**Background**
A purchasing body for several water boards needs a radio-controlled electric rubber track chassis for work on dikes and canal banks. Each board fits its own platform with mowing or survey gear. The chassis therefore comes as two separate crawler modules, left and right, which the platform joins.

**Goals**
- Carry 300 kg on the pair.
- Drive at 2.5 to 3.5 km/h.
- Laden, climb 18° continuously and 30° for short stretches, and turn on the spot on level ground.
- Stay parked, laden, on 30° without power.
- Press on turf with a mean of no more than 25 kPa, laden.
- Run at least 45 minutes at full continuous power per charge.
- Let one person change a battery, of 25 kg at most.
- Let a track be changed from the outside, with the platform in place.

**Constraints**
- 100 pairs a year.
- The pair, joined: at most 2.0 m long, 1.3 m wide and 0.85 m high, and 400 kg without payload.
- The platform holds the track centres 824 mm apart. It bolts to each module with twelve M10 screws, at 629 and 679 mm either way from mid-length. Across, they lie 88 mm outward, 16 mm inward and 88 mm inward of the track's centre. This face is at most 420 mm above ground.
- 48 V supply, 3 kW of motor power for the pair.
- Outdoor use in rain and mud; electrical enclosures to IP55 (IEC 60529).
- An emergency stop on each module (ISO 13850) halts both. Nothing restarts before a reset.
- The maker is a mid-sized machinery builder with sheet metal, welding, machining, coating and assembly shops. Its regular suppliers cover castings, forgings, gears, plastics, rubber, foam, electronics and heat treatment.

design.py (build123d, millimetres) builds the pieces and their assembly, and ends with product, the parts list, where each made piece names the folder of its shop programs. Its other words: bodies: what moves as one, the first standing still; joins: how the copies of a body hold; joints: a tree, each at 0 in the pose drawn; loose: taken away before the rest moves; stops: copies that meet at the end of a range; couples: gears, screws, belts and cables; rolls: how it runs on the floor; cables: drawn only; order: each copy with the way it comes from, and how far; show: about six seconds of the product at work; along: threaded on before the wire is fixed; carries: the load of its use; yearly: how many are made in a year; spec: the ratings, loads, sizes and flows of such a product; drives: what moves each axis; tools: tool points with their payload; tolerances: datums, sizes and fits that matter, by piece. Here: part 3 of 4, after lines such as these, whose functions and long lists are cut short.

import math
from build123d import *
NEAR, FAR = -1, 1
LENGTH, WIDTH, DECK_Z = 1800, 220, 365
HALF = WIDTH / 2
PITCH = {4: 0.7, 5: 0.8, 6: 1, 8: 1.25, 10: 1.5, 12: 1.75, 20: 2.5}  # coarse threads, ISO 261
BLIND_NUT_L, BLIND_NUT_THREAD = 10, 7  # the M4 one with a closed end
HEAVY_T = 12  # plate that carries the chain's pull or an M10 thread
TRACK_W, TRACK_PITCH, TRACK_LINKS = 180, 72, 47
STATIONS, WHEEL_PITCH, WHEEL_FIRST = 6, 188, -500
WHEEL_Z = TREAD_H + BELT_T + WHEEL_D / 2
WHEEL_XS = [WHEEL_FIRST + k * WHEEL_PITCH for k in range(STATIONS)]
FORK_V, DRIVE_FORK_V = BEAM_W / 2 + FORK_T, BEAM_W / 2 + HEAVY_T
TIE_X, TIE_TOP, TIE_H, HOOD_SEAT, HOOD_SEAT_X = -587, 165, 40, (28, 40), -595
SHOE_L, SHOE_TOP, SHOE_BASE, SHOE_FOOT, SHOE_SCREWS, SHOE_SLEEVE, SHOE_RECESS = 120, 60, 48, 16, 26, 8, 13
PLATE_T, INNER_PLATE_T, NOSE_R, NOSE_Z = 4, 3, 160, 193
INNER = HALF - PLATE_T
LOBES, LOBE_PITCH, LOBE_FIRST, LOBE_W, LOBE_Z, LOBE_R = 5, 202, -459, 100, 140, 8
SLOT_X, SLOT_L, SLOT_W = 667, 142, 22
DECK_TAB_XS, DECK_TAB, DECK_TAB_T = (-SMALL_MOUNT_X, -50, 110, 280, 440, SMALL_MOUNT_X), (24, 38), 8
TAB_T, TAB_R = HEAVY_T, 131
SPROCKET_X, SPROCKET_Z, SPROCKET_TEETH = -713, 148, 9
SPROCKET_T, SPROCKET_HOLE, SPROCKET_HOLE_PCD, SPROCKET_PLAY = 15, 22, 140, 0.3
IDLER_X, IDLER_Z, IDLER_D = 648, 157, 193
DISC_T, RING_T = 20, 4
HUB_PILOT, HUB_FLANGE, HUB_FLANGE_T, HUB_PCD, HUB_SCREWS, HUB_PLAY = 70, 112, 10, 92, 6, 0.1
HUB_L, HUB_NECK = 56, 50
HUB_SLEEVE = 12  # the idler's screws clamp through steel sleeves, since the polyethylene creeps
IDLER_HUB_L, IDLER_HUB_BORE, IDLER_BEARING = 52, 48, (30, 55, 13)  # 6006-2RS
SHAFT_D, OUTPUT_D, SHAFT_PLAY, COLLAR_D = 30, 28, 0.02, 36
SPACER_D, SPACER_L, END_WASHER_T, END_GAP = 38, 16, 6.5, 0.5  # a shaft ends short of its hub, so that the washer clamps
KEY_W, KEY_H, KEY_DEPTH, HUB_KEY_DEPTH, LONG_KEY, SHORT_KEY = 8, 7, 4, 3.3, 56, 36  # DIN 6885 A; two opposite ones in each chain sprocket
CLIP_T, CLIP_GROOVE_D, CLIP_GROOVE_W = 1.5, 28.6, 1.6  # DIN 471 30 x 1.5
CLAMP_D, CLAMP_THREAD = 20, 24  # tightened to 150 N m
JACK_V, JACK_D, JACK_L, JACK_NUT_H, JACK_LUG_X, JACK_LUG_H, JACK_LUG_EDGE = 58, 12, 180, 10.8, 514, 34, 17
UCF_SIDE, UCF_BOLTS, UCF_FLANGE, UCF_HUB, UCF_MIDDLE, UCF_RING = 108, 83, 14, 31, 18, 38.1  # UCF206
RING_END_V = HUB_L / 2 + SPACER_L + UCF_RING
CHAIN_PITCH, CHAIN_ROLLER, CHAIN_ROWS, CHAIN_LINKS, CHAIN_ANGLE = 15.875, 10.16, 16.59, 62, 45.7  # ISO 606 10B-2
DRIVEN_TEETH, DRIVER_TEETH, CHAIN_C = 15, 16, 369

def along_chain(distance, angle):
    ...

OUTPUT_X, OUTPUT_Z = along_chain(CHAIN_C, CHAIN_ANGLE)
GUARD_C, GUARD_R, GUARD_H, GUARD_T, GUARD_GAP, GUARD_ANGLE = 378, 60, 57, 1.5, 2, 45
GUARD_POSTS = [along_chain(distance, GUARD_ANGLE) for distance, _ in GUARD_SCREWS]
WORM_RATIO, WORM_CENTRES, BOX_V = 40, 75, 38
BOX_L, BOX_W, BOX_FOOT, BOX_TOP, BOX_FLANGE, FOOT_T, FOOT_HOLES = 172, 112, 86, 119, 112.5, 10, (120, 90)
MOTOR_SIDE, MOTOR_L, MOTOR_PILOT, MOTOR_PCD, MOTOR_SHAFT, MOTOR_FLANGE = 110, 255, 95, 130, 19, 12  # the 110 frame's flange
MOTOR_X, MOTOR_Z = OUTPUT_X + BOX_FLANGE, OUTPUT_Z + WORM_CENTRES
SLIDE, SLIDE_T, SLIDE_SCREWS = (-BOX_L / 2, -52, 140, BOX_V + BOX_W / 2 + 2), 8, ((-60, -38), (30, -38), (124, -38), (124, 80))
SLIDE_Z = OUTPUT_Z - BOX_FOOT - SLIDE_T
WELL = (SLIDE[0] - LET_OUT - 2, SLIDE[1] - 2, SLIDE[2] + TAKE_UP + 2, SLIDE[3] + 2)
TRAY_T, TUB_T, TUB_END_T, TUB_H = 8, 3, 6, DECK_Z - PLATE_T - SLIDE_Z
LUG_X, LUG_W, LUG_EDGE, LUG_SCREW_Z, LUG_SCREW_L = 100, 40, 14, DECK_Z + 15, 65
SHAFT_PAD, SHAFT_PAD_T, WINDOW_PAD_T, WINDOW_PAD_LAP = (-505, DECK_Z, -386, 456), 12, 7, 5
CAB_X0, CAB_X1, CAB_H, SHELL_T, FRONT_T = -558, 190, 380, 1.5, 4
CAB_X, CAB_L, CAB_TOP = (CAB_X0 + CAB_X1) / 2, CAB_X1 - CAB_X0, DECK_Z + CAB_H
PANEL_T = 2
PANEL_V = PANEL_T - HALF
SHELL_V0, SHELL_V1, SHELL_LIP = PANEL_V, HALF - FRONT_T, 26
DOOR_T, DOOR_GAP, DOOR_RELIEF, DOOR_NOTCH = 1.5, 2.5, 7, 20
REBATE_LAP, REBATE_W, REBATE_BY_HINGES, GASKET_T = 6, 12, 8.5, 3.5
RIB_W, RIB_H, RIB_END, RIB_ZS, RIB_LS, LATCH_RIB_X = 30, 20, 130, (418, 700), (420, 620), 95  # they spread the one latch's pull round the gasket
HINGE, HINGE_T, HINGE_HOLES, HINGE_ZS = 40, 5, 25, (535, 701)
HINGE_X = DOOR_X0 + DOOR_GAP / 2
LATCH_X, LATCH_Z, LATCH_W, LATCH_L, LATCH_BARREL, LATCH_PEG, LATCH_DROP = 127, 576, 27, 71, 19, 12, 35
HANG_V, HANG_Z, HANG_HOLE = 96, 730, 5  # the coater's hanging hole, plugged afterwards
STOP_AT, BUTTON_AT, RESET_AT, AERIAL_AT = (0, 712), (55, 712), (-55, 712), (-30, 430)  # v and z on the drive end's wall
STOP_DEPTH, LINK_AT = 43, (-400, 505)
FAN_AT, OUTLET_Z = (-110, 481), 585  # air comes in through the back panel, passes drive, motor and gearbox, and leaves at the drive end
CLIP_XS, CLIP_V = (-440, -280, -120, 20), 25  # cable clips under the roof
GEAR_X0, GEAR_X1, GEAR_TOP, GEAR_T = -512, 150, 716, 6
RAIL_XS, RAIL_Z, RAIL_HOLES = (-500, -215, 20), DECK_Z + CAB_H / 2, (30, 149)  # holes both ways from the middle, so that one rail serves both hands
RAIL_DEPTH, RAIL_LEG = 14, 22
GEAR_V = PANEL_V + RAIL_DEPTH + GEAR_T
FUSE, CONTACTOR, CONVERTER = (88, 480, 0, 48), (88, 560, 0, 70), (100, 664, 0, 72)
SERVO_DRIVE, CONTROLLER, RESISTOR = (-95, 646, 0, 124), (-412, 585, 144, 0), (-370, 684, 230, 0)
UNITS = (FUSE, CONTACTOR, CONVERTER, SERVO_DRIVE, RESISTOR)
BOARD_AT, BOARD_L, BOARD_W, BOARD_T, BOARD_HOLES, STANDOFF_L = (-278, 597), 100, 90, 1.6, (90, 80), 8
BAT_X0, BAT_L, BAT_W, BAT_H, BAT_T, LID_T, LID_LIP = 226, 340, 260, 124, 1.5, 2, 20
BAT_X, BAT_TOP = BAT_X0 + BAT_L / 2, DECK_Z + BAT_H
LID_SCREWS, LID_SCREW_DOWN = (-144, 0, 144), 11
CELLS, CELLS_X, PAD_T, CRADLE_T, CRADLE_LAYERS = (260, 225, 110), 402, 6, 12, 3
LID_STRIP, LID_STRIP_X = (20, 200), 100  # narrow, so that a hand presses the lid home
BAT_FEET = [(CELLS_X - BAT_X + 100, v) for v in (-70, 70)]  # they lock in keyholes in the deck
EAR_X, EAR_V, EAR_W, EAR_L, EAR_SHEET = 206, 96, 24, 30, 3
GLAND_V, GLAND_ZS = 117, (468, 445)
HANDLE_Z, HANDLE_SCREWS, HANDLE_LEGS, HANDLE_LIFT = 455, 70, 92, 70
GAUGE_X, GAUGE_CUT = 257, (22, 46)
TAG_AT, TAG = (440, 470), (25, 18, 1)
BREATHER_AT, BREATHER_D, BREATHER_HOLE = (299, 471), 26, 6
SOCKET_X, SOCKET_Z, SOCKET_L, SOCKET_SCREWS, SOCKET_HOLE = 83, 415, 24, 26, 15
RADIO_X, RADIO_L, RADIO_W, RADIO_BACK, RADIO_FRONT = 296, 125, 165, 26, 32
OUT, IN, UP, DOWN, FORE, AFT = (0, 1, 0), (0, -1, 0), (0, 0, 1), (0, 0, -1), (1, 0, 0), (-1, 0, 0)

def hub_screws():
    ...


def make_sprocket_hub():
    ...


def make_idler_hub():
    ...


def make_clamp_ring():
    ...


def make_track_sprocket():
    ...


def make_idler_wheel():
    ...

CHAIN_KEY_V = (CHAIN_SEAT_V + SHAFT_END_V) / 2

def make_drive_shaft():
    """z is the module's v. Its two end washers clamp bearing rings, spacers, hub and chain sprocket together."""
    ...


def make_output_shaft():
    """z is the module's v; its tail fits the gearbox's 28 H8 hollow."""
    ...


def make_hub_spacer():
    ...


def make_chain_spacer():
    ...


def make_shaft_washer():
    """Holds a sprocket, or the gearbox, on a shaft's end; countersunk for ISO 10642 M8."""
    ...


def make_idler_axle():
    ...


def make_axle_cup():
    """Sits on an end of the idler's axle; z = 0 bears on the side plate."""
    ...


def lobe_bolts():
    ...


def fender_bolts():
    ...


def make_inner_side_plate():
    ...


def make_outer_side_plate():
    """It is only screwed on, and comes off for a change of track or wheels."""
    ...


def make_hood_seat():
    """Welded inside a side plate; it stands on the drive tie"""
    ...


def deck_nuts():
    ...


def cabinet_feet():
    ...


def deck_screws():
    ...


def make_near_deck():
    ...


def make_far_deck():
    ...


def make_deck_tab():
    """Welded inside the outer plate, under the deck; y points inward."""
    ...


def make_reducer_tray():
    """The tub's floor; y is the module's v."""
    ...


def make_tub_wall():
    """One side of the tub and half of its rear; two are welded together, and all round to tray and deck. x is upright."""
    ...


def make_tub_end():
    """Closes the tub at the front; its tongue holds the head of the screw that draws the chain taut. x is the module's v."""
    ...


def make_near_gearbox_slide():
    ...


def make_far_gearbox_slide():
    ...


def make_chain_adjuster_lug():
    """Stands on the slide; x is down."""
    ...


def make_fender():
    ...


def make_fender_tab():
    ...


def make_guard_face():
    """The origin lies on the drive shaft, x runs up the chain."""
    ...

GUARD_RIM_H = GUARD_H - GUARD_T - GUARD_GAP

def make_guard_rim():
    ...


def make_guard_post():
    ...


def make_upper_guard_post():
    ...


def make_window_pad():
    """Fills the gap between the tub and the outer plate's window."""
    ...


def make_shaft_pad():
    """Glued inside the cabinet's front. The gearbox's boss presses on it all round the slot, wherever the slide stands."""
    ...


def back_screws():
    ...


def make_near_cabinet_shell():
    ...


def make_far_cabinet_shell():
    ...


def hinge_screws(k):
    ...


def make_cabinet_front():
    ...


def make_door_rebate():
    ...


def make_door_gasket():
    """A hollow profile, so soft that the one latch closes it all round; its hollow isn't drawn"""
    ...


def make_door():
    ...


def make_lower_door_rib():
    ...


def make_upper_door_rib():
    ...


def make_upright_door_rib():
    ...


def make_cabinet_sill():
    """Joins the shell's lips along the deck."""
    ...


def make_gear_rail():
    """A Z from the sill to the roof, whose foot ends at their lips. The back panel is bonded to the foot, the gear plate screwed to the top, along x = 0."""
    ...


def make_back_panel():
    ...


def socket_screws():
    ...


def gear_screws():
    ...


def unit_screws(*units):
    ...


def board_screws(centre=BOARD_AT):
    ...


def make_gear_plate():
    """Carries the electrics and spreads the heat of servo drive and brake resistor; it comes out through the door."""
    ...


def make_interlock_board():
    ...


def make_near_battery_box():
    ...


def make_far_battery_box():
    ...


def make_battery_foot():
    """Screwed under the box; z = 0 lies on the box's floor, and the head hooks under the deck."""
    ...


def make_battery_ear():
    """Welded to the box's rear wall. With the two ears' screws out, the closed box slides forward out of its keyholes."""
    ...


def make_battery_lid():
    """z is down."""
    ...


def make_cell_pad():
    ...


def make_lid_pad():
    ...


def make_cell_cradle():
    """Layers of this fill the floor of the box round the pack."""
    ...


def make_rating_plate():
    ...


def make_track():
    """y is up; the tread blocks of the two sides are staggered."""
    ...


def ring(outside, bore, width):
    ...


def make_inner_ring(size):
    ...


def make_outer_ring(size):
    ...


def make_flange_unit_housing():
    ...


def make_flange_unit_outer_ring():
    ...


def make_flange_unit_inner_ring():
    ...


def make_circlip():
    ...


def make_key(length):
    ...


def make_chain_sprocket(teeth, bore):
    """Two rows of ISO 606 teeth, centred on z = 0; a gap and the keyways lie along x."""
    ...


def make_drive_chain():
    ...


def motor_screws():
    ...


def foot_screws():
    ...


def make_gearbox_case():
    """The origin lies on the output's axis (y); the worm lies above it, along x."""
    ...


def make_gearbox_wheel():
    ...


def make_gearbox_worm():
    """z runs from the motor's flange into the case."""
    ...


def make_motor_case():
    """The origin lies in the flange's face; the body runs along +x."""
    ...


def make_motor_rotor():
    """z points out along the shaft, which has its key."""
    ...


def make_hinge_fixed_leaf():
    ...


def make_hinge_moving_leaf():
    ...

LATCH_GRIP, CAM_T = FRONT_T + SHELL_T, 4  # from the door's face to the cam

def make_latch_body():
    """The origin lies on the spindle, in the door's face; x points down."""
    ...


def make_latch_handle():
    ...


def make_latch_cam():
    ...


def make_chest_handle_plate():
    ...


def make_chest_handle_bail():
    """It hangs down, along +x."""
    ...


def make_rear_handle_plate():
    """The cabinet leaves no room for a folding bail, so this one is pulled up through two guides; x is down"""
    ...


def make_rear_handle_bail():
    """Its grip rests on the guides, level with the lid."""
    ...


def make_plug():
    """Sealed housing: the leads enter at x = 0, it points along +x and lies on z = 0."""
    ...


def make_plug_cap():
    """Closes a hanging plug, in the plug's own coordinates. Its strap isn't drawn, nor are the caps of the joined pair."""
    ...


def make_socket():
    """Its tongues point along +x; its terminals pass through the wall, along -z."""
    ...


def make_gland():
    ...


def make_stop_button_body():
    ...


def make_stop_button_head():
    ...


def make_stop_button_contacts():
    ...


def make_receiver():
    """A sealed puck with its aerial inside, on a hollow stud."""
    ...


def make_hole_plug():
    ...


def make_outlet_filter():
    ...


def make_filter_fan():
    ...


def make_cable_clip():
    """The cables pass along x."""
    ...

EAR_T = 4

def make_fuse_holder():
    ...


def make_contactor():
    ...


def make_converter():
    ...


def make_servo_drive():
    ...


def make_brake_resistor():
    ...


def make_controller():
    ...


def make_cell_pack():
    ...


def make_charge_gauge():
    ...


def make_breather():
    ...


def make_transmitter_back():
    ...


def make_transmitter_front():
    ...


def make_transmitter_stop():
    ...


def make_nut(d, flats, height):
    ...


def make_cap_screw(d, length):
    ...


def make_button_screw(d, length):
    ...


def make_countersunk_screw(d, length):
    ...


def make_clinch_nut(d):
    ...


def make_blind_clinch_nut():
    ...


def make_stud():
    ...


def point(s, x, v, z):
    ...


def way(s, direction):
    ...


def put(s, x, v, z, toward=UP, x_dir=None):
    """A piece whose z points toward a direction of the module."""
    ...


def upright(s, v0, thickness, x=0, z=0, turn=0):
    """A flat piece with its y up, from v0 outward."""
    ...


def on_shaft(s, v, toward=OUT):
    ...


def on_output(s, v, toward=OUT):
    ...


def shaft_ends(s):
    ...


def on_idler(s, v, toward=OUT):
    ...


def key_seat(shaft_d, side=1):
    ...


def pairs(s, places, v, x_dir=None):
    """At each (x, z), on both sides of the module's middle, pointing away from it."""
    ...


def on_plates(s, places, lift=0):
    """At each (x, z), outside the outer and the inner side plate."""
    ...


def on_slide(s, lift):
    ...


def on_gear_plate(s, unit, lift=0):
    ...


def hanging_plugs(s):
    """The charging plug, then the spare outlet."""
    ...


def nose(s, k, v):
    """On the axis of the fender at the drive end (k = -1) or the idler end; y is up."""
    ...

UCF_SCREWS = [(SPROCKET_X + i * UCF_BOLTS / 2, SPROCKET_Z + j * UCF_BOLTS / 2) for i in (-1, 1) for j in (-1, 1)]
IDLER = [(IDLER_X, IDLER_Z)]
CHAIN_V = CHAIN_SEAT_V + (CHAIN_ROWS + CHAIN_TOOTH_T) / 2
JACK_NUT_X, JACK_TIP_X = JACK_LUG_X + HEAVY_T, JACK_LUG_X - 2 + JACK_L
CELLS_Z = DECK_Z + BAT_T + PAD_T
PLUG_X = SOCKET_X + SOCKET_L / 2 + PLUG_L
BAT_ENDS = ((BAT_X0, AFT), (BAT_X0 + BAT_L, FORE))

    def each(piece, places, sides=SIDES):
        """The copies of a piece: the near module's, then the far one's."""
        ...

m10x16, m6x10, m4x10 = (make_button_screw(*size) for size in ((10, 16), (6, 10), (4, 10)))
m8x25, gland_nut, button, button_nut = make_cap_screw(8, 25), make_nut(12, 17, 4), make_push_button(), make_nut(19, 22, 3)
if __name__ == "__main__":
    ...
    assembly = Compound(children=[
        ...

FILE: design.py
        *each(make_drive_shaft(), lambda s: [on_shaft(s, 0)]),  # Drive shaft
        *each(make_sprocket_hub(), lambda s: [on_shaft(s, 0)]),  # Sprocket hub
        *each(make_track_sprocket(), lambda s: [on_shaft(s, 0)]),  # Track sprocket
        *each(m8x25, lambda s: [on_shaft(s, SPROCKET_T / 2) * Pos(*p) for p in hub_screws()]),  # Sprocket screw, thread lock
        *each(make_hub_spacer(), lambda s: [on_shaft(s, k * HUB_L / 2, (0, k, 0)) for k in (1, -1)]),  # Hub spacer
        *each(make_chain_spacer(), lambda s: [on_shaft(s, RING_END_V)]),  # Chain spacer
        *each(ring(HUB_SLEEVE, 8.4, DISC_T), lambda s: [on_idler(s, -DISC_T / 2) * Pos(*p) for p in hub_screws()]),  # Hub sleeve
        *each(make_clamp_ring(), lambda s: [on_idler(s, DISC_T / 2)]),  # Clamp ring
        *each(make_cap_screw(8, 35), lambda s: [on_idler(s, DISC_T / 2 + RING_T) * Pos(*p) for p in hub_screws()]),  # Hub screw, thread lock
        *each(make_key(LONG_KEY), lambda s: [on_shaft(s, 0) * key_seat(SHAFT_D), on_output(s, BOX_V) * key_seat(OUTPUT_D)]),  # Long key
        *each(make_key(SHORT_KEY), lambda s: [shaft(s, CHAIN_KEY_V) * key_seat(d, k) for shaft, d in ((on_shaft, SHAFT_D), (on_output, OUTPUT_D)) for k in (1, -1)]),  # Short key
        *each(make_flange_unit_housing(), lambda s: pairs(s, [(SPROCKET_X, SPROCKET_Z)], DRIVE_FORK_V, UP)),  # Flange bearing housing
        *each(make_flange_unit_outer_ring(), lambda s: pairs(s, [(SPROCKET_X, SPROCKET_Z)], DRIVE_FORK_V)),  # Flange bearing outer ring
        *each(make_flange_unit_inner_ring(), lambda s: pairs(s, [(SPROCKET_X, SPROCKET_Z)], DRIVE_FORK_V)),  # Flange bearing inner ring
        *each(make_cap_screw(10, 25), lambda s: pairs(s, UCF_SCREWS, DRIVE_FORK_V + UCF_FLANGE)),  # Flange bearing screw, thread lock
        *each(make_idler_axle(), lambda s: [on_idler(s, 0)]),  # Idler axle
        *each(make_idler_hub(), lambda s: [on_idler(s, 0)]),  # Idler hub
        *each(make_idler_wheel(), lambda s: [on_idler(s, 0)]),  # Idler wheel
        *each(make_outer_ring(IDLER_BEARING), lambda s: pairs(s, IDLER, IDLER_HUB_L / 2 - IDLER_BEARING[2])),  # Idler bearing outer ring
        *each(make_inner_ring(IDLER_BEARING), lambda s: pairs(s, IDLER, IDLER_HUB_L / 2 - IDLER_BEARING[2])),  # Idler bearing inner ring
        *each(make_circlip(), lambda s: pairs(s, IDLER, IDLER_HUB_L / 2 + CLIP_GROOVE_W - CLIP_T)),  # Idler circlip
        *each(make_axle_cup(), lambda s: [put(s, IDLER_X, k * INNER, IDLER_Z, (0, -k, 0)) for k in (1, -1)]),  # Axle cup
        *each(make_stud(), lambda s: [put(s, JACK_TIP_X, k * JACK_V, IDLER_Z, FORE) for k in (1, -1)]),  # Jack screw, thread lock
        *each(make_nut(JACK_D, 18, JACK_NUT_H), lambda s: [put(s, JACK_NUT_X + j * JACK_NUT_H, k * JACK_V, IDLER_Z, FORE) for j in (1, 0) for k in (1, -1)]),  # Jack nut
        *each(ring(37, 21, 3), lambda s: on_plates(s, IDLER)),  # Clamp washer
        *each(make_cap_screw(CLAMP_D, 30), lambda s: on_plates(s, IDLER, 3)),  # Clamp screw, thread lock
        *each(make_track(), lambda s: [upright(s, 0, 0)]),  # Track
        *each(make_outer_side_plate(), lambda s: [upright(s, INNER, PLATE_T)]),  # Outer side plate
        *each(make_inner_side_plate(), lambda s: [upright(s, -INNER - INNER_PLATE_T, INNER_PLATE_T)]),  # Inner side plate
        put(NEAR, 0, 0, DECK_Z) * make_near_deck(),  # Near deck-1
        put(FAR, 0, 0, DECK_Z) * make_far_deck(),  # Far deck-1
        *each(make_deck_tab(), lambda s: [put(s, x, INNER, DECK_Z - PLATE_T - DECK_TAB_T, UP, (-s, 0, 0)) for x in DECK_TAB_XS]),  # Deck tab
        *each(make_countersunk_screw(6, 12), lambda s: [put(s, x, v, DECK_Z) for x, v in deck_screws()]),  # Deck screw, thread lock
        *each(make_reducer_tray(), lambda s: [put(s, OUTPUT_X, 0, SLIDE_Z - (s == FAR) * TRAY_T, (0, 0, s))]),  # Reducer tray
        *each(make_tub_wall(), lambda s: [put(s, OUTPUT_X + WELL[0] - TUB_T, v + k * TUB_T, SLIDE_Z + TUB_H / 2, (0, -k, 0), (0, 0, -k * s)) for k, v in ((1, WELL[3]), (-1, WELL[1]))]),  # Tub wall
        *each(make_tub_end(), lambda s: [put(s, OUTPUT_X + WELL[2] + (s == NEAR) * TUB_END_T, 0, SLIDE_Z, (s, 0, 0), OUT)]),  # Tub end
        *each(make_window_pad(), lambda s: [upright(s, WELL[3] + TUB_T, WINDOW_PAD_T)]),  # Window pad
        *each(make_clinch_nut(6), lambda s: [put(s, x, v, DECK_Z - PLATE_T, DOWN) for x, v in deck_nuts()]),  # Deck nut
        *each(make_hood_seat(), lambda s: [upright(s, v, HEAVY_T, HOOD_SEAT_X, TIE_TOP) for v in (INNER - HEAVY_T, -INNER)]),  # Hood seat
        put(NEAR, OUTPUT_X, 0, SLIDE_Z) * make_near_gearbox_slide(),  # Near gearbox slide-1
        put(FAR, OUTPUT_X, 0, SLIDE_Z) * make_far_gearbox_slide(),  # Far gearbox slide-1
        *each(ring(16, 8.4, 1.6), lambda s: on_slide(s, 0)),  # Slide washer
        *each(make_cap_screw(8, 20), lambda s: on_slide(s, 1.6)),  # Slide screw, thread lock
        *each(make_chain_adjuster_lug(), lambda s: [put(s, OUTPUT_X + LUG_X, BOX_V, SLIDE_Z + SLIDE_T, FORE)]),  # Chain adjuster lug
        *each(make_cap_screw(10, LUG_SCREW_L), lambda s: [put(s, OUTPUT_X + WELL[2] + TUB_END_T, BOX_V, LUG_SCREW_Z, FORE)]),  # Chain adjuster screw, thread lock
        *each(m10x16, lambda s: on_plates(s, lobe_bolts())),  # Hood screw, thread lock
        *each(make_fender(), lambda s: [nose(s, k, 0) for k in (-1, 1)]),  # Fender
        *each(make_fender_tab(), lambda s: [nose(s, k, 0) * Pos(0, 0, z) for k in (-1, 1) for z in (-INNER, INNER - TAB_T)]),  # Fender tab
        *each(m10x16, lambda s: on_plates(s, fender_bolts())),  # Fender screw, thread lock
        *each(make_gearbox_case(), lambda s: [put(s, OUTPUT_X, BOX_V, OUTPUT_Z)]),  # Worm gearbox case
        *each(make_gearbox_wheel(), lambda s: [on_output(s, BOX_V)]),  # Worm wheel
        *each(make_gearbox_worm(), lambda s: [put(s, MOTOR_X, BOX_V, MOTOR_Z, AFT)]),  # Worm
        *each(make_motor_case(), lambda s: [put(s, MOTOR_X, BOX_V, MOTOR_Z)]),  # Motor case
        *each(make_motor_rotor(), lambda s: [put(s, MOTOR_X, BOX_V, MOTOR_Z, AFT)]),  # Motor rotor
        *each(m8x25, lambda s: [put(s, MOTOR_X + MOTOR_FLANGE, BOX_V + v, MOTOR_Z + z, FORE) for v, z in motor_screws()]),  # Motor screw, thread lock
        *each(make_countersunk_screw(10, 30), lambda s: [put(s, OUTPUT_X + x, BOX_V + v, SLIDE_Z, DOWN) for x, v in foot_screws()]),  # Foot screw, thread lock
        *each(make_nut(10, 16, 8.4), lambda s: [put(s, OUTPUT_X + x, BOX_V + v, SLIDE_Z + SLIDE_T + FOOT_T) for x, v in foot_screws()]),  # Foot nut
        *each(make_output_shaft(), lambda s: [on_output(s, 0)]),  # Output shaft
        *each(make_chain_sprocket(DRIVEN_TEETH, SHAFT_D), lambda s: [on_shaft(s, CHAIN_V)]),  # Driven chain sprocket
        *each(make_chain_sprocket(DRIVER_TEETH, OUTPUT_D), lambda s: [on_output(s, CHAIN_V)]),  # Driving chain sprocket
        *each(make_shaft_washer(), shaft_ends),  # Shaft washer
        *each(make_countersunk_screw(8, 20), lambda s: [end * Pos(0, 0, END_WASHER_T) for end in shaft_ends(s)]),  # Shaft screw, thread lock
        *each(make_drive_chain(), lambda s: [upright(s, CHAIN_V, 0, SPROCKET_X, SPROCKET_Z, CHAIN_ANGLE)]),  # Drive chain
        *each(make_guard_face(), lambda s: [upright(s, HALF + GUARD_H - GUARD_T, GUARD_T, SPROCKET_X, SPROCKET_Z, GUARD_ANGLE)]),  # Guard face
        *each(make_guard_rim(), lambda s: [upright(s, HALF + GUARD_GAP, GUARD_RIM_H, *along_chain(GUARD_C / 2, GUARD_ANGLE), GUARD_ANGLE)]),  # Guard rim
        *each(make_guard_post(), lambda s: [put(s, x, HALF, z, OUT) for x, z in GUARD_POSTS[:2]]),  # Guard post
        *each(make_upper_guard_post(), lambda s: [put(s, x, HALF, z, OUT) for x, z in GUARD_POSTS[2:]]),  # Upper guard post
        *each(m10x16, lambda s: [put(s, x, HALF + GUARD_H, z, OUT) for x, z in GUARD_POSTS[:2]]),  # Guard screw, thread lock
        *each(make_button_screw(8, 16), lambda s: [put(s, x, HALF + GUARD_H, z, OUT) for x, z in GUARD_POSTS[2:]]),  # Upper guard screw, thread lock
        *each(make_shaft_pad(), lambda s: [upright(s, SHELL_V1 - SHAFT_PAD_T, SHAFT_PAD_T)]),  # Shaft pad
        put(NEAR, 0, 0, 0) * make_near_cabinet_shell(),  # Near cabinet shell-1
        put(FAR, 0, 0, 0) * make_far_cabinet_shell(),  # Far cabinet shell-1
        *each(make_cabinet_front(), lambda s: [upright(s, SHELL_V1, FRONT_T)]),  # Cabinet front
        *each(make_door_rebate(), lambda s: [upright(s, SHELL_V1 - SHELL_T, SHELL_T)]),  # Door rebate
        *each(make_door_gasket(), lambda s: [upright(s, SHELL_V1, GASKET_T)]),  # Door gasket
        *each(m6x10, lambda s: [put(s, x, v, DECK_Z + SHELL_T) for x, v in cabinet_feet()]),  # Cabinet screw, thread lock
        *each(make_clinch_nut(5), lambda s: [put(s, x, SHELL_V0 + SHELL_T, z, OUT) for x, z in back_screws()]),  # Clinch nut
        *each(make_door(), lambda s: [upright(s, HALF - DOOR_T, DOOR_T)]),  # Door
        *each(make_lower_door_rib(), lambda s: [put(s, RIB_END - RIB_LS[0] / 2, HALF - DOOR_T, RIB_ZS[0], IN)]),  # Lower door rib
        *each(make_upper_door_rib(), lambda s: [put(s, RIB_END - RIB_LS[1] / 2, HALF - DOOR_T, RIB_ZS[1], IN)]),  # Upper door rib
        *each(make_upright_door_rib(), lambda s: [put(s, LATCH_RIB_X, HALF - DOOR_T, sum(RIB_ZS) / 2, IN, UP)]),  # Upright door rib
        *each(make_blind_clinch_nut(), lambda s: [put(s, x, HALF - t, z, IN) for k, t in ((-1, FRONT_T), (1, DOOR_T)) for x, z in hinge_screws(k)]),  # Hinge nut
        *each(make_hinge_fixed_leaf(), lambda s: [put(s, HINGE_X, HALF, z, OUT) for z in HINGE_ZS]),  # Hinge fixed leaf
        *each(make_hinge_moving_leaf(), lambda s: [put(s, HINGE_X, HALF, z, OUT) for z in HINGE_ZS]),  # Hinge moving leaf
        *each(make_countersunk_screw(4, 12), lambda s: [put(s, x, HALF + HINGE_T, z, OUT) for k in (-1, 1) for x, z in hinge_screws(k)]),  # Hinge screw, thread lock
        *each(make_latch_body(), lambda s: [put(s, LATCH_X, HALF, LATCH_Z, OUT, DOWN)]),  # Latch body
        *each(make_latch_handle(), lambda s: [put(s, LATCH_X, HALF, LATCH_Z, OUT, DOWN)]),  # Latch handle
        *each(make_nut(LATCH_BARREL, 22, 3), lambda s: [put(s, LATCH_X, HALF - DOOR_T, LATCH_Z, IN)]),  # Latch nut
        *each(make_latch_cam(), lambda s: [put(s, LATCH_X, HALF - LATCH_GRIP, LATCH_Z, IN)]),  # Latch cam
        *each(make_stop_button_body(), lambda s: [put(s, CAB_X0, *STOP_AT, AFT)]),  # Emergency stop button body
        *each(make_stop_button_head(), lambda s: [put(s, CAB_X0, *STOP_AT, AFT)]),  # Emergency stop button head
        *each(ring(29, 22, 6), lambda s: [put(s, CAB_X0 + SHELL_T, *STOP_AT, FORE)]),  # Emergency stop button nut
        *each(make_stop_button_contacts(), lambda s: [put(s, CAB_X0, *STOP_AT, AFT)]),  # Emergency stop button contacts
        *each(button, lambda s: [put(s, CAB_X0, *BUTTON_AT, AFT)]),  # Power button
        *each(button_nut, lambda s: [put(s, CAB_X0 + SHELL_T, *BUTTON_AT, FORE)]),  # Power button nut
        *each(button, lambda s: [put(s, CAB_X0, *RESET_AT, AFT)]),  # Reset button
        *each(button_nut, lambda s: [put(s, CAB_X0 + SHELL_T, *RESET_AT, FORE)]),  # Reset button nut
        *each(make_hole_plug(), lambda s: [put(s, CAB_X1, s * HANG_V, HANG_Z, FORE)]),  # Hole plug
        put(NEAR, CAB_X0, *AERIAL_AT, AFT) * make_receiver(),  # Radio receiver-1
        put(NEAR, CAB_X0 + SHELL_T, *AERIAL_AT, FORE) * gland_nut,  # Receiver nut-1
        *each(make_cabinet_sill(), lambda s: [put(s, CAB_X, SHELL_V0, DECK_Z, UP, (s, 0, 0))]),  # Cabinet sill
        *each(make_filter_fan(), lambda s: [put(s, FAN_AT[0], -HALF, FAN_AT[1], IN, DOWN)]),  # Filter fan
        *each(make_outlet_filter(), lambda s: [put(s, CAB_X0, 0, OUTLET_Z, AFT)]),  # Outlet filter
        *each(make_cable_clip(), lambda s: [put(s, x, CLIP_V, CAB_TOP - SHELL_T, DOWN) for x in CLIP_XS]),  # Cable clip
        *each(make_back_panel(), lambda s: [upright(s, -HALF, PANEL_T)]),  # Back panel
        *each(make_button_screw(5, 6), lambda s: [put(s, x, -HALF, z, IN) for x, z in back_screws()]),  # Back panel screw, thread lock
        *each(make_gear_rail(), lambda s: [put(s, x, PANEL_V, RAIL_Z, OUT) for x in RAIL_XS]),  # Gear rail
        *each(make_clinch_nut(5), lambda s: [put(s, x, PANEL_V + RAIL_DEPTH - SHELL_T, z, IN) for x, z in gear_screws()]),  # Rail nut
        *each(make_gear_plate(), lambda s: [upright(s, GEAR_V - GEAR_T, GEAR_T)]),  # Gear plate

        *each(make_button_screw(5, 12), lambda s: [put(s, x, GEAR_V, z, OUT) for x, z in gear_screws()]),  # Gear plate screw, thread lock
        *each(make_fuse_holder(), lambda s: [on_gear_plate(s, FUSE)]),  # Fuse holder
        *each(make_contactor(), lambda s: [on_gear_plate(s, CONTACTOR)]),  # Contactor
        *each(make_converter(), lambda s: [on_gear_plate(s, CONVERTER)]),  # DC converter
        *each(make_servo_drive(), lambda s: [on_gear_plate(s, SERVO_DRIVE)]),  # Servo drive
        *each(make_brake_resistor(), lambda s: [on_gear_plate(s, RESISTOR)]),  # Brake resistor
        *each(m4x10, lambda s: [on_gear_plate(s, p, EAR_T) for p in unit_screws(*UNITS)]),  # Unit screw, thread lock
        on_gear_plate(NEAR, CONTROLLER) * make_controller(),  # Drive controller-1
        *each(m4x10, lambda s: [on_gear_plate(s, p, EAR_T) for p in unit_screws(CONTROLLER)], [NEAR]),  # Controller screw, thread lock
        *each(ring(4.2, 3, GEAR_T + STANDOFF_L), lambda s: [on_gear_plate(s, p, -GEAR_T) for p in board_screws()]),  # Board standoff
        *each(make_interlock_board(), lambda s: [on_gear_plate(s, BOARD_AT, STANDOFF_L)]),  # Interlock board
        *each(make_button_screw(3, 6), lambda s: [on_gear_plate(s, p, STANDOFF_L + BOARD_T) for p in board_screws()]),  # Board screw, thread lock
        *each(make_socket(), lambda s: [put(s, SOCKET_X, -HALF, SOCKET_Z, IN)]),  # Battery socket
        *each(m4x10, lambda s: [put(s, x, PANEL_V, z, OUT) for x, z in socket_screws()]),  # Socket screw
        *each(make_gland(), lambda s: [put(s, LINK_AT[0], -HALF, LINK_AT[1], IN), *[put(s, BAT_X0, k * GLAND_V, z, AFT, OUT) for k in (1, -1) for z in GLAND_ZS]]),  # Cable gland
        *each(gland_nut, lambda s: [put(s, LINK_AT[0], PANEL_V, LINK_AT[1], OUT), *[put(s, BAT_X0 + BAT_T, k * GLAND_V, z, FORE) for k in (1, -1) for z in GLAND_ZS]]),  # Gland nut
        put(NEAR, BAT_X, 0, DECK_Z) * make_near_battery_box(),  # Near battery box-1
        put(FAR, BAT_X, 0, DECK_Z) * make_far_battery_box(),  # Far battery box-1
        *each(m6x10, lambda s: [put(s, BAT_X + x, v, DECK_Z + BAT_T) for x, v in BAT_FEET]),  # Battery screw, thread lock
        *each(make_battery_foot(), lambda s: [put(s, BAT_X + x, v, DECK_Z) for x, v in BAT_FEET]),  # Battery foot
        *each(make_battery_ear(), lambda s: [put(s, BAT_X0, k * EAR_V, DECK_Z, UP, (0, s, 0)) for k in (1, -1)]),  # Battery ear
        *each(make_button_screw(6, 12), lambda s: [put(s, EAR_X, k * EAR_V, DECK_Z + EAR_SHEET) for k in (1, -1)]),  # Ear screw, thread lock
        *each(make_cell_pad(), lambda s: [put(s, CELLS_X, 0, CELLS_Z - PAD_T)]),  # Cell pad
        *each(make_lid_pad(), lambda s: [put(s, CELLS_X + k * LID_STRIP_X, 0, BAT_TOP - LID_T - PAD_T) for k in (-1, 1)]),  # Lid pad
        *each(make_cell_cradle(), lambda s: [put(s, BAT_X, 0, DECK_Z + BAT_T + k * CRADLE_T) for k in range(CRADLE_LAYERS)]),  # Cell cradle
        *each(make_cell_pack(), lambda s: [put(s, CELLS_X, 0, CELLS_Z)]),  # Battery pack
        *each(make_battery_lid(), lambda s: [put(s, BAT_X, 0, BAT_TOP, DOWN)]),  # Battery lid
        *each(make_clinch_nut(4), lambda s: [put(s, BAT_X + x, k * (BAT_W / 2 - BAT_T - LID_T), BAT_TOP - LID_SCREW_DOWN, (0, -k, 0)) for x in LID_SCREWS for k in (1, -1)]),  # Lid nut
        *each(make_button_screw(4, 6), lambda s: pairs(s, [(BAT_X + x, BAT_TOP - LID_SCREW_DOWN) for x in LID_SCREWS], BAT_W / 2)),  # Lid screw, thread lock
        *each(make_charge_gauge(), lambda s: [put(s, GAUGE_X, 0, BAT_TOP)]),  # Charge gauge
        *each(make_chest_handle_plate(), lambda s: [put(s, BAT_X0 + BAT_L, 0, HANDLE_Z, FORE)]),  # Handle plate
        *each(make_chest_handle_bail(), lambda s: [put(s, BAT_X0 + BAT_L, 0, HANDLE_Z, FORE)]),  # Handle bail
        *each(make_rear_handle_plate(), lambda s: [put(s, BAT_X0, 0, HANDLE_Z, AFT)]),  # Rear handle plate
        *each(make_rear_handle_bail(), lambda s: [put(s, BAT_X0, 0, HANDLE_Z, AFT)]),  # Rear handle bail
        *each(make_button_screw(5, 8), lambda s: [put(s, x - toward[0] * BAT_T, k * HANDLE_SCREWS / 2, HANDLE_Z, (-toward[0], 0, 0)) for x, toward in BAT_ENDS for k in (1, -1)]),  # Handle screw, thread lock
        *each(make_rating_plate(), lambda s: [put(s, TAG_AT[0], BAT_W / 2, TAG_AT[1], OUT)]),  # Rating plate
        *each(make_breather(), lambda s: [put(s, BREATHER_AT[0], -BAT_W / 2, BREATHER_AT[1], IN)]),  # Breather patch
        *each(make_plug(), lambda s: [put(s, PLUG_X, -HALF, SOCKET_Z, IN, AFT)]),  # Battery plug
        *each(make_plug(), lambda s: hanging_plugs(s)[:1]),  # Charging plug
        *each(make_plug(), lambda s: hanging_plugs(s)[1:]),  # Spare outlet plug
        *each(make_plug_cap(), hanging_plugs),  # Plug cap
        put(FAR, RADIO_X, 0, BAT_TOP) * make_transmitter_back(),  # Transmitter back-1
        put(FAR, RADIO_X, 0, BAT_TOP + RADIO_BACK) * make_transmitter_front(),  # Transmitter front-1
        put(FAR, RADIO_X - 50, -58, BAT_TOP + RADIO_BACK + RADIO_FRONT + 18) * make_transmitter_stop(),  # Transmitter stop knob-1
    ])


# ---------------------------------------------------------------- product

S235, S355, DC01, C45, PE = "mild steel S235", "structural steel S355", "steel DC01", "steel C45", "HDPE"
ALUMINIUM, WEAR_STEEL, FOAM = "aluminium 5052-H32", "wear steel 450 HB", "foam"  # the foam is closed-cell
WHITE, BLACK, BLACK_PLASTIC, RUBBER = "#f1f1ef paint", "#121214 paint", "#151515 plastic", "black rubber"
ZINC, BLACK_ZINC, BLACK_STEEL = "zinc steel", "black zinc flake paint", "blackened steel"


LOCKED = ("Saddle screw", "Wheel screw", "Hub screw", "Jack screw", "Clamp screw", "Hood screw", "Fender screw", "Foot screw", "Shaft screw", "Guard screw", "Upper guard screw",
          "Cabinet screw", "Hinge screw", "Back panel screw", "Gear plate screw", "Battery screw", "Handle screw", "Lid screw",
          "Shoe screw", "Flange bearing screw", "Motor screw", "Chain adjuster screw", "Unit screw", "Controller screw", "Board screw",
          "Sprocket screw", "Deck screw", "Slide screw", "Ear screw")


def full_name(piece):
    return piece + ", thread lock" * (piece in LOCKED)


def made(material, finish, *names):
    return {name: {"folder": name.lower().replace(" ", "_"), "material": material, "finish": finish} for name in names}


def standard(size, finish, *names):
    return {full_name(name): {"bought": size, "finish": finish} for name in names}


def unit(name, material, finish, grams, *threads):
    return {"bought": name, "material": material, "finish": finish, "grams": grams, **({"threads": list(threads)} if threads else {})}


def thread(male, d, pitch, start, end):
    return {"male": male, "d": d, "pitch": pitch, "from": list(start), "to": list(end)}


GEARBOX = "worm gearbox NMRV075, 40:1, 28 hollow output, 110 servo flange"
MOTOR = "brushless servo motor 48 V 1.5 kW, 110 frame, 4.8 N m, 3000 rpm, encoder 2500 lines, brake 8 N m 24 V, IP65"
FLANGE_UNIT = "four-bolt flange bearing UCF206, 30 bore, with grub screws"
IDLER_BEARINGS = "ball bearing 6006-2RS, 30 x 55 x 13"
STOP = "emergency stop button, 22 mm hole, 40 mm mushroom, twist release, 2 NC, IP65"
HINGES, LATCH, HANDLE = "die-cast cabinet hinge 40 x 40", "quarter-turn cabinet latch with flat handle, lock and gasket", "chest handle 96 x 46 with folding bail"
REAR_HANDLE = "pull-up case handle 108 x 56 with 70 of stroke"
SEALED_PLUG, RADIO = "sealed battery connector, 2 poles, 100 A, with contacts and seals for 16 mm2 leads, IP65 joined or capped", "radio transmitter 2.4 GHz with two sticks, stop knob and its own cells"
DOOR_RIBS = ("Lower door rib", "Upper door rib", "Upright door rib")

PIECES = {
    **made(S235, WHITE, "Left beam channel", "Right beam channel", "Beam ramp", "Nut plate", "Drive fork", "Idler fork", "Jack lug", "Outer side plate", "Inner side plate", "Near deck", "Far deck",
           "Deck tab", "Reducer tray", "Tub wall", "Tub end", "Near gearbox slide", "Far gearbox slide", "Drive tie", "Hood seat", "Chain adjuster lug", "Fender tab", "Guard post",
           "Upper guard post", "Cabinet front"),
    **made(DC01, WHITE, "Fender", "Guard face", "Guard rim", "Near cabinet shell", "Far cabinet shell", "Cabinet sill", "Gear rail", "Door rebate", "Door", *DOOR_RIBS),
    **made(DC01, BLACK, "Near battery box", "Far battery box", "Battery ear"),
    **made(ALUMINIUM, WHITE, "Back panel"),
    **made(ALUMINIUM, "#d9d6cb paint", "Battery lid"),
    **made(S355, WHITE, "Bearing housing"),
    **made(S235, BLACK, "Saddle", "Saddle doubler"),
    **made(S235, ZINC, "Clamp ring", "Battery foot"),
    **made(C45, ZINC, "Wheel axle", "Drive shaft", "Output shaft", "Sprocket hub", "Idler hub", "Hub spacer", "Chain spacer", "Shaft washer", "Axle cup"),
    **made(WEAR_STEEL, BLACK, "Track sprocket"),
    **made(PE, BLACK_PLASTIC, "Road wheel", "Idler wheel", "Slide shoe"),
    **made(FOAM, "black foam", "Shaft pad", "Window pad", "Cell pad", "Lid pad", "Cell cradle"),
    **made(ALUMINIUM, "aluminium", "Gear plate", "Rating plate"),
    **made("FR4", "green", "Interlock board"),
    "Idler axle": {**made(C45, ZINC, "Idler axle")["Idler axle"],
                   "threads": [thread(False, JACK_D, PITCH[JACK_D], (-SHAFT_D / 2, 0, k * JACK_V), (SHAFT_D / 2, 0, k * JACK_V)) for k in (-1, 1)]},
    "Track": unit(f"rubber track {TRACK_W} x {TRACK_PITCH} x {TRACK_LINKS}, natural rubber with forged steel cores and steel cords", "rubber NR", RUBBER, 24000),
    "Worm gearbox case": unit(GEARBOX, "aluminium A380", "#8fa3b8 paint", 4600,
                              *[thread(False, 8, 1.25, (BOX_FLANGE, y, WORM_CENTRES + z), (BOX_FLANGE - 16, y, WORM_CENTRES + z)) for y, z in motor_screws()]),
    "Worm wheel": unit(GEARBOX, "phosphor bronze", "bronze", 3200),
    "Worm": unit(GEARBOX, "case-hardening steel 16MnCr5", "steel", 1200),
    "Motor case": unit(MOTOR, "aluminium 6063-T6", "black paint", 5600),
    "Motor rotor": unit(MOTOR, C45, "steel", 2400),
    "Driven chain sprocket": unit(f"sprocket 10B-2, {DRIVEN_TEETH} teeth, hardened, bore {SHAFT_D}, two keyways 8", C45, BLACK_STEEL, 740),
    "Driving chain sprocket": unit(f"sprocket 10B-2, {DRIVER_TEETH} teeth, hardened, bore {OUTPUT_D}, two keyways 8", C45, BLACK_STEEL, 850),
    "Drive chain": unit(f"duplex roller chain 10B-2, {CHAIN_LINKS} links with a connecting link", "steel", "grey steel", 1790),
    "Flange bearing housing": unit(FLANGE_UNIT, "cast iron", "black paint", 790),
    "Flange bearing outer ring": unit(FLANGE_UNIT, "bearing steel 100Cr6 with rubber seals", "bright steel", 170),
    "Flange bearing inner ring": unit(FLANGE_UNIT, "bearing steel 100Cr6", "bright steel", 140),
    **standard("BEARING 6004", "bright steel", "Wheel bearing outer ring", "Wheel bearing inner ring"),
    "Idler bearing outer ring": unit(IDLER_BEARINGS, "bearing steel 100Cr6 with rubber seals", "bright steel", 80),
    "Idler bearing inner ring": unit(IDLER_BEARINGS, "bearing steel 100Cr6", "bright steel", 40),
    "Idler circlip": unit("shaft circlip DIN 471 30 x 1.5, groove 28.6 x 1.6", "spring steel", BLACK_STEEL, 3.3),
    "Long key": unit(f"parallel key DIN6885 A 8 x 7 x {LONG_KEY}, steel C45", C45, "steel", 24),
    "Short key": unit(f"parallel key DIN6885 A 8 x 7 x {SHORT_KEY}, steel C45", C45, "steel", 15),
    **standard("ISO7380 M10x16", BLACK_ZINC, "Wheel screw", "Hood screw", "Fender screw", "Guard screw"),
    **standard("ISO7380 M10x20", BLACK_ZINC, "Saddle screw"),
    **standard("ISO7380 M8x16", BLACK_ZINC, "Upper guard screw"),
    **standard("ISO10642 M10x30", ZINC, "Foot screw"),
    **standard("ISO10642 M6x12", ZINC, "Deck screw"),
    **standard("ISO10642 M8x20", ZINC, "Shaft screw"),
    **standard("ISO7380 M6x10", ZINC, "Cabinet screw", "Battery screw"),
    **standard("ISO7380 M6x12", ZINC, "Ear screw"),
    **standard("ISO7380 M5x6", BLACK_ZINC, "Back panel screw"),
    **standard("ISO7380 M5x8", ZINC, "Handle screw"),
    **standard("ISO7380 M5x12", ZINC, "Gear plate screw"),
    **standard("ISO7380 M4x6", ZINC, "Lid screw"),
    **standard("ISO7380 M4x10", ZINC, "Unit screw", "Controller screw", "Socket screw"),
    **standard("ISO7380 M3x6", ZINC, "Board screw"),
    **standard("ISO10642 M4x12", ZINC, "Hinge screw"),
    **standard("ISO4762 M6x25", ZINC, "Shoe screw"),
    **standard("ISO4762 M8x20", ZINC, "Slide screw"),
    **standard("ISO4762 M8x25", ZINC, "Motor screw", "Sprocket screw"),
    **standard("ISO4762 M8x35", ZINC, "Hub screw"),
    **standard("ISO4762 M10x25", ZINC, "Flange bearing screw"),
    **standard(f"ISO4762 M10x{LUG_SCREW_L}", ZINC, "Chain adjuster screw"),
    **standard("ISO4762 M20x30", ZINC, "Clamp screw"),
    **standard(f"ROD M12x{JACK_L}", BLACK_ZINC, "Jack screw"),
    **standard("ISO4032 M12", BLACK_ZINC, "Jack nut"),
    **standard("ISO4032 M10", ZINC, "Foot nut"),
    **standard("ISO7089 M20", BLACK_ZINC, "Clamp washer"),
    **standard("CLINCH M4", ZINC, "Lid nut"),
    **standard("CLINCH M5", ZINC, "Clinch nut", "Rail nut"),
    **standard("CLINCH M6", ZINC, "Deck nut"),
    "Hinge nut": unit("blind self-clinching nut M4, closed end, for a 5.4 hole", "steel", ZINC, 1.5, thread(False, 4, PITCH[4], (0, 0, -0.9), (0, 0, BLIND_NUT_THREAD))),
    **standard(f"STANDOFF M3x{GEAR_T + STANDOFF_L}", ZINC, "Board standoff"),
    "Wheel washer": unit("large washer ISO 7093 M10, 30 x 2.5", "steel", ZINC, 12),
    "Wheel shim": unit("shim ring 20 x 28 x 2, steel, DIN 988", "steel", "steel", 4.7),
    **standard("ISO7089 M8", ZINC, "Slide washer"),
    **standard("ISO7089 M6", ZINC, "Shoe washer"),
    "Shoe sleeve": unit(f"steel spacer M6 x {SHOE_FOOT}, bore 6.4, outside {SHOE_SLEEVE}", "steel", ZINC, 2.5),
    "Hub sleeve": unit(f"steel spacer M8 x {DISC_T}, bore 8.4, outside {HUB_SLEEVE}", "steel", ZINC, 9),
    "Door gasket": unit(f"self-adhesive hollow door seal 8 x {GASKET_T}, sponge EPDM, corners glued", FOAM, "black foam", 25),
    "Hole plug": unit("sealing hole plug 5 mm, head 8, IP65", "TPE", BLACK_PLASTIC, 0.2),
    "Hinge fixed leaf": unit(HINGES, "zinc", "black paint", 25),
    "Hinge moving leaf": unit(HINGES, "zinc", "black paint", 20),
    "Latch body": unit(LATCH, "zinc", "chrome", 35, thread(True, LATCH_BARREL, 1, (0, 0, 0), (0, 0, 0.1 - LATCH_GRIP))),
    "Latch handle": unit(LATCH, "zinc", "chrome", 32),
    "Latch nut": unit(LATCH, "steel", ZINC, 4, thread(False, LATCH_BARREL, 1, (0, 0, 0), (0, 0, 3))),
    "Latch cam": unit(LATCH, "steel", ZINC, 28),
    **{name: unit(handle, "steel", ZINC, 110, *[thread(False, 5, 0.8, (0, k * HANDLE_SCREWS / 2, 0), (0, k * HANDLE_SCREWS / 2, 7)) for k in (-1, 1)])
       for name, handle in (("Handle plate", HANDLE), ("Rear handle plate", REAR_HANDLE))},
    "Handle bail": unit(HANDLE, "steel", ZINC, 60),
    "Rear handle bail": unit(REAR_HANDLE, "steel", ZINC, 100),
    "Emergency stop button body": unit(STOP, "PA6", "yellow plastic", 14, thread(True, 22, 1.5, (0, 0, -13), (0, 0, -0.5))),
    "Emergency stop button head": unit(STOP, "PA6", "red plastic", 14),
    "Emergency stop button nut": unit(STOP, "PA6", "grey plastic", 4, thread(False, 22, 1.5, (0, 0, 0), (0, 0, 6))),
    "Emergency stop button contacts": unit(STOP, "PA6", "grey plastic", 28),
    "Power button": unit("latching push switch 19 mm, 60 V 5 A, IP65", "stainless steel 304", "stainless steel", 22, thread(True, 19, 1, (0, 0, 0), (0, 0, -14))),
    "Reset button": unit("momentary push button 19 mm, changeover, 60 V 5 A, IP65", "stainless steel 304", "stainless steel", 22, thread(True, 19, 1, (0, 0, 0), (0, 0, -14))),
    **{name: unit("panel nut M19 x 1", "brass", "nickel", 4, thread(False, 19, 1, (0, 0, 0), (0, 0, 3))) for name in ("Power button nut", "Reset button nut")},
    "Radio receiver": unit("radio receiver 2.4 GHz with aerial in a sealed puck, 5 V, fail-safe", "ASA", BLACK_PLASTIC, 40, thread(True, 12, 1.5, (0, 0, 0), (0, 0, -10))),
    **{name: unit("gland lock nut M12 x 1.5", "PA6", "grey plastic", 1, thread(False, 12, 1.5, (0, 0, 0), (0, 0, 4))) for name in ("Receiver nut", "Gland nut")},
    "Cable gland": unit("cable gland M12 x 1.5 for 3.5 to 7 mm, IP68", "PA6", "#d8d8d4 plastic", 4, thread(True, 12, 1.5, (0, 0, 0), (0, 0, -7))),
    "Filter fan": unit("flat cabinet filter fan 24 V 19 W, 120 m3/h, blowing in, snap-in with gasket, cut-out 177, IP55", "ABS V0", "#d8d8d4 plastic", 900),
    "Outlet filter": unit("flat cabinet outlet filter, snap-in with gasket, cut-out 177, IP55", "ABS V0", "#d8d8d4 plastic", 250),
    "Cable clip": unit("self-adhesive cable clip, 26 x 8 opening", "PA6", BLACK_PLASTIC, 3),
    "Fuse holder": unit("fuse holder 70 V with a slow 60 A main fuse and a 5 A control fuse", "PA6", BLACK_PLASTIC, 110),
    "Contactor": unit("DC contactor 48 V 100 A, coil 24 V 6 W, with mirror contact and precharge resistor", "PA6", BLACK_PLASTIC, 380),
    "DC converter": unit("DC converter 48 V (36 to 75) to 24 V 3 A, potted", "aluminium A380", "aluminium", 260),
    "Servo drive": unit("servo drive 48 V, 50 A rated, 100 A peak, CAN, encoder input, enable input, brake signal, brake chopper", "aluminium 6063-T6", "black paint", 1100),
    "Brake resistor": unit("brake resistor 4.7 ohm 300 W in an aluminium case, with thermal switch", "aluminium 6063-T6", "aluminium", 600),
    "Drive controller": unit("dual-channel drive controller 24 V with CAN, PWM, RS-232 and RS-485", "aluminium 6063-T6", "aluminium", 240),
    "Battery pack": unit("sealed lithium battery pack 48 V 40 Ah, IP65, with protection board, 80 A fuse, thermistor, screw terminals and a lifting strap", "lithium cells in PVC", "#2a62b8 plastic", 12500),
    "Charge gauge": unit("battery gauge 48 V, snap-in, IP65", "ABS", BLACK_PLASTIC, 16),
    "Breather patch": unit("self-adhesive vent membrane on a polyester ring, 26 mm, IP67", "PET", "white plastic", 1),
    "Battery socket": unit(SEALED_PLUG + ", panel socket with cap", "PC", "#8e9396 plastic", 50, *[thread(False, 4, 0.7, (0, k * SOCKET_SCREWS / 2, 0), (0, k * SOCKET_SCREWS / 2, 10)) for k in (-1, 1)]),
    **{name: unit(SEALED_PLUG + ", plug" + " with cap" * (name == "Battery plug"), "PC", "#a4a9ac plastic", 50) for name in ("Battery plug", "Charging plug", "Spare outlet plug")},
    "Plug cap": unit("sealing cap with strap, for the plug of the sealed battery connector, IP65", "TPE", BLACK_PLASTIC, 6),
    "Transmitter back": unit(RADIO, "ABS", "#141c30 plastic", 330),
    "Transmitter front": unit(RADIO, "ABS", "#ecece8 plastic", 320),
    "Transmitter stop knob": unit(RADIO, "ABS", BLACK_PLASTIC, 2),
}

# Copies in each module, where there are several. Of a pair, the outer one comes first.
COPIES = {
    **dict.fromkeys(("Beam ramp", "Drive fork", "Idler fork", "Jack lug", "Shoe screw", "Hub spacer", "Long key", "Flange bearing housing", "Flange bearing outer ring",
                     "Flange bearing inner ring", "Idler bearing outer ring", "Idler bearing inner ring", "Idler circlip", "Axle cup", "Jack screw", "Clamp washer", "Clamp screw",
                     "Fender", "Guard post", "Guard screw", "Shoe sleeve", "Shoe washer", "Tub wall", "Hinge fixed leaf", "Hinge moving leaf", "Socket screw", "Lid pad", "Hood seat",
                     "Battery screw", "Battery foot", "Battery ear", "Ear screw", "Plug cap"), 2),
    **dict.fromkeys(("Fender tab", "Motor screw", "Foot screw", "Foot nut", "Cabinet screw", "Clinch nut", "Back panel screw", "Board standoff", "Board screw", "Handle screw",
                     "Shaft washer", "Shaft screw", "Short key", "Jack nut"), 4),
    **dict.fromkeys(("Cable gland", "Gland nut"), 5),
    **dict.fromkeys(("Flange bearing screw", "Fender screw", "Hinge screw", "Hinge nut"), 8),
    **dict.fromkeys(("Bearing housing", "Wheel axle"), STATIONS),
    **dict.fromkeys(("Wheel bearing outer ring", "Wheel bearing inner ring", "Wheel shim", "Road wheel", "Wheel washer", "Wheel screw"), 2 * STATIONS),
    "Saddle": LOBES, "Nut plate": LOBES, "Saddle screw": 2 * LOBES, "Hood screw": 4 * LOBES, "Saddle doubler": 2 * LOBES, "Cell cradle": CRADLE_LAYERS,
    "Cable clip": len(CLIP_XS), "Gear rail": len(RAIL_XS), "Unit screw": 2 * len(UNITS), "Deck nut": len(deck_nuts()),
    **dict.fromkeys(("Hub screw", "Hub sleeve", "Sprocket screw"), HUB_SCREWS),
    **dict.fromkeys(("Deck tab", "Deck screw"), len(DECK_TAB_XS)),
    **dict.fromkeys(("Slide screw", "Slide washer"), len(SLIDE_SCREWS)),
    **dict.fromkeys(("Gear plate screw", "Rail nut"), len(gear_screws())),
    **dict.fromkeys(("Lid screw", "Lid nut"), 2 * len(LID_SCREWS)),
}
OUTER_ONES, INNER_ONES = slice(0, None, 2), slice(1, None, 2)


class Module:
    """Names one module's copies, bodies and joints."""

    def __init__(self, s):
        self.s, self.side = s, "near" if s == NEAR else "far"
        self.outer_beam, self.inner_beam = self.all("Left beam channel", "Right beam channel")[::s]
        self.shell, self.box, self.deck, self.slide = (f"{self.side.title()} {piece}-1" for piece in ("cabinet shell", "battery box", "deck", "gearbox slide"))

    def all(self, *pieces, pick=slice(None)):
        return [copy for piece in pieces for copy in [f"{full_name(piece)}-{k + 1 + COPIES.get(piece, 1) * (self.s == FAR)}" for k in range(COPIES.get(piece, 1))][pick]]

    def one(self, piece, k=0):
        return self.all(piece)[k]

    def name(self, thing):
        return thing if thing == "frame" else f"{self.side} {thing}"


def bodies(m):
    parts = {
        "sprocket": [*m.all("Drive shaft", "Sprocket hub", "Track sprocket", "Sprocket screw", "Hub spacer", "Chain spacer", "Flange bearing inner ring", "Driven chain sprocket"),
                     m.one("Long key"), *m.all("Short key", "Shaft washer", "Shaft screw", pick=slice(2))],
        "gearbox output": [*m.all("Output shaft", "Worm wheel", "Driving chain sprocket"), m.one("Long key", 1), *m.all("Short key", "Shaft washer", "Shaft screw", pick=slice(2, None))],
        "motor": m.all("Motor rotor", "Worm"),
        "tensioner": m.all("Idler axle", "Idler bearing inner ring", "Idler circlip", "Axle cup", "Clamp washer"),
        "idler": m.all("Idler hub", "Idler wheel", "Idler bearing outer ring", "Clamp ring", "Hub screw", "Hub sleeve"),
        "door": [*m.all("Door", *DOOR_RIBS, "Hinge moving leaf", "Latch body", "Latch nut"), *m.all("Hinge screw", "Hinge nut", pick=slice(4, None))],
        "latch": m.all("Latch handle", "Latch cam"),
        "stop button": m.all("Emergency stop button head"),
        "charging plug": [*m.all("Charging plug"), m.one("Plug cap")],
        "handle 1": m.all("Rear handle bail"),
        "handle 2": m.all("Handle bail"),
    }
    for k in range(STATIONS):
        parts[f"road wheel {k + 1}"] = [m.one("Wheel axle", k), *m.all("Wheel bearing inner ring", "Wheel shim", "Road wheel", "Wheel washer", "Wheel screw", pick=slice(2 * k, 2 * k + 2))]
    for k in range(2):
        parts.update({f"jack screw {k + 1}": [m.one("Jack screw", k), *m.all("Jack nut")[k::2]], f"clamp screw {k + 1}": [m.one("Clamp screw", k)]})
    return {m.name(body): copies for body, copies in parts.items()}


def joins(m):
    def each_to(kind, other, copies):
        return [[copy, other, kind] for copy in copies]

    def in_turn(kind, copies, others):
        return [[copy, others[k * len(others) // len(copies)], kind] for k, copy in enumerate(copies)]

    outer, inner = m.outer_beam, m.inner_beam
    return [
        # MIG welds; TIG on the sheet of cabinet and guard, dressed flush under the back panel; the door's ribs are spot welded
        *each_to("weld", outer, [inner, *m.all("Bearing housing", "Beam ramp"), m.one("Drive fork"), m.one("Idler fork")]),
        *each_to("weld", inner, [*m.all("Bearing housing", "Nut plate", "Beam ramp"), m.one("Drive fork", 1), m.one("Idler fork", 1)]),
        *in_turn("weld", m.all("Jack lug"), m.all("Idler fork")),
        *each_to("weld", m.one("Drive tie"), m.all("Drive fork")),
        *in_turn("weld", m.all("Saddle doubler"), m.all("Saddle")),
        *each_to("weld", m.deck, m.all("Inner side plate", "Tub wall", "Tub end")),
        *each_to("weld", m.one("Reducer tray"), m.all("Tub wall", "Tub end")),
        *each_to("weld", m.one("Tub end"), m.all("Tub wall")),
        [*m.all("Tub wall"), "weld"],
        [m.one("Chain adjuster lug"), m.slide, "weld"],
        *in_turn("weld", m.all("Hood seat"), m.all("Outer side plate", "Inner side plate")),
        *in_turn("weld", m.all("Fender tab"), m.all("Fender")),
        *each_to("weld", m.one("Guard face"), m.all("Guard rim")),
        *each_to("weld", m.one("Outer side plate"), m.all("Guard post", "Upper guard post", "Deck tab")),
        *each_to("weld", m.one("Cabinet front"), [m.shell, m.one("Door rebate")]),
        *each_to("weld", m.shell, m.all("Cabinet sill", "Gear rail")),
        *each_to("weld", m.one("Cabinet sill"), m.all("Gear rail")),
        *each_to("weld", m.one("Door"), m.all(*DOOR_RIBS)),
        *each_to("weld", m.box, m.all("Battery ear")),
        *in_turn("press", m.all("Wheel bearing inner ring"), m.all("Wheel axle")),
        *in_turn("press", m.all("Road wheel"), m.all("Wheel axle")),
        *each_to("press", m.one("Idler hub"), m.all("Idler bearing outer ring")),
        *each_to("snap", m.one("Idler axle"), m.all("Idler circlip")),
        *each_to("press", m.shell, m.all("Clinch nut")),
        *in_turn("press", m.all("Rail nut"), m.all("Gear rail")),
        *each_to("press", m.deck, m.all("Deck nut")),
        *each_to("press", m.one("Battery lid"), m.all("Lid nut")),
        *in_turn("press", m.all("Hinge nut"), m.all("Cabinet front", "Door")),
        *each_to("press", m.one("Gear plate"), m.all("Board standoff")),
        *each_to("glue", m.deck, [m.shell, *m.all("Cabinet front", "Cabinet sill")]),
        # Structural sealant: the back panel stays on, since all that the cabinet holds comes out through the door
        *each_to("glue", m.one("Back panel"), [m.shell, *m.all("Cabinet sill", "Gear rail", "Battery socket")]),
        # The piece's own adhesive back
        [m.one("Window pad"), m.one("Tub wall"), "glue"],
        [m.one("Shaft pad"), m.one("Cabinet front"), "glue"],
        *each_to("glue", m.shell, m.all("Cable clip")),
        *each_to("glue", m.one("Door rebate"), m.all("Door gasket")),
        *each_to("glue", m.box, [m.one("Cell pad"), m.one("Cell cradle"), *m.all("Rating plate", "Breather patch")]),
        *in_turn("glue", m.all("Cell cradle")[1:], m.all("Cell cradle")[:-1]),
        *each_to("glue", m.one("Battery lid"), m.all("Lid pad")),
        [m.one("Charge gauge"), m.one("Battery lid"), "snap"],
        *each_to("snap", m.shell, m.all("Outlet filter", "Hole plug")),
        [m.one("Filter fan"), m.one("Back panel"), "snap"],
        [m.one("Battery plug"), m.one("Battery socket"), "press"],  # held by its seals and a detent, and pulled by hand
        *in_turn("press", m.all("Plug cap"), m.all("Charging plug", "Spare outlet plug")),
    ]


SLACKEN = SLOT_X - (SLOT_L - SLOT_W) / 2 - IDLER_X  # how far back the idler goes, to take the track off
JACK_RUN = round(-SLACKEN / PITCH[JACK_D] * 360)  # degrees that the jack screws are turned in for that
LEAD_ROOT = (BAT_X0 - 14, GLAND_V)
RADIO_LIFT = 100


def joints(m):
    def joint(name, kind, at, axis, on="frame", **more):
        return {"name": m.name(name), "type": kind, "on": m.name(on), "moves": m.name(name), "at": point(m.s, *at), "axis": axis, **more}

    across, loosened = [0, 1, 0], {m.name(f"{part} {k}"): turn for part, turn in (("clamp screw", 90), ("jack screw", JACK_RUN)) for k in (1, 2)}
    return [
        joint("sprocket", "hinge", (SPROCKET_X, 0, SPROCKET_Z), across),
        joint("gearbox output", "hinge", (OUTPUT_X, BOX_V, OUTPUT_Z), across),
        joint("motor", "hinge", (MOTOR_X, BOX_V, MOTOR_Z), list(FORE)),
        *[joint(f"road wheel {k + 1}", "hinge", (x, 0, WHEEL_Z), across) for k, x in enumerate(WHEEL_XS)],
        # The new track is taut at 0. As it stretches, the jack screws push the axle up to 40 further along the slot
        joint("tensioner", "slide", (IDLER_X, 0, IDLER_Z), list(FORE), range=[SLACKEN, 0], after=loosened, holds_by=[m.one("Clamp washer"), m.one("Outer side plate")]),
        joint("idler", "hinge", (IDLER_X, 0, IDLER_Z), across, on="tensioner"),
        # Two jammed nuts are a jack screw's head, which a spanner reaches through the side plate's last notch
        *[joint(f"jack screw {k + 1}", "screw", (JACK_NUT_X, j * JACK_V, IDLER_Z), list(FORE), on="tensioner", pitch=PITCH[JACK_D], range=[0, JACK_RUN])
          for k, j in enumerate((1, -1))],
        *[joint(f"clamp screw {k + 1}", "screw", (IDLER_X, j * HALF, IDLER_Z), way(m.s, (0, j, 0)), on="tensioner", pitch=PITCH[CLAMP_D], range=[0, 3600], comes_out=True) for k, j in enumerate((1, -1))],
        joint("door", "hinge", (HINGE_X, HALF + HINGE_T, sum(HINGE_ZS) / 2), [0, 0, m.s], range=[0, 180], after={m.name("latch"): 90, m.name("charging plug"): -90}, holds_by="hand"),
        joint("latch", "hinge", (LATCH_X, HALF, LATCH_Z), across, on="door", range=[0, 90], holds_by=[m.one("Latch handle"), m.one("Latch body")]),  # by its own lock
        joint("stop button", "slide", (CAB_X0, *STOP_AT), list(FORE), range=[0, 5]),
        joint("charging plug", "hinge", (*LEAD_ROOT, GLAND_ZS[0]), [0, 0, m.s], range=[-90, 0], slack=True),
        joint("handle 1", "slide", (BAT_X0 - 8, 0, HANDLE_Z), list(UP), range=[0, HANDLE_LIFT], holds_by="hand", after={"transmitter": RADIO_LIFT} if m.s == FAR else {}),
        joint("handle 2", "hinge", (BAT_X0 + BAT_L + 8, 0, HANDLE_Z + 13), across, slack=True),
    ]
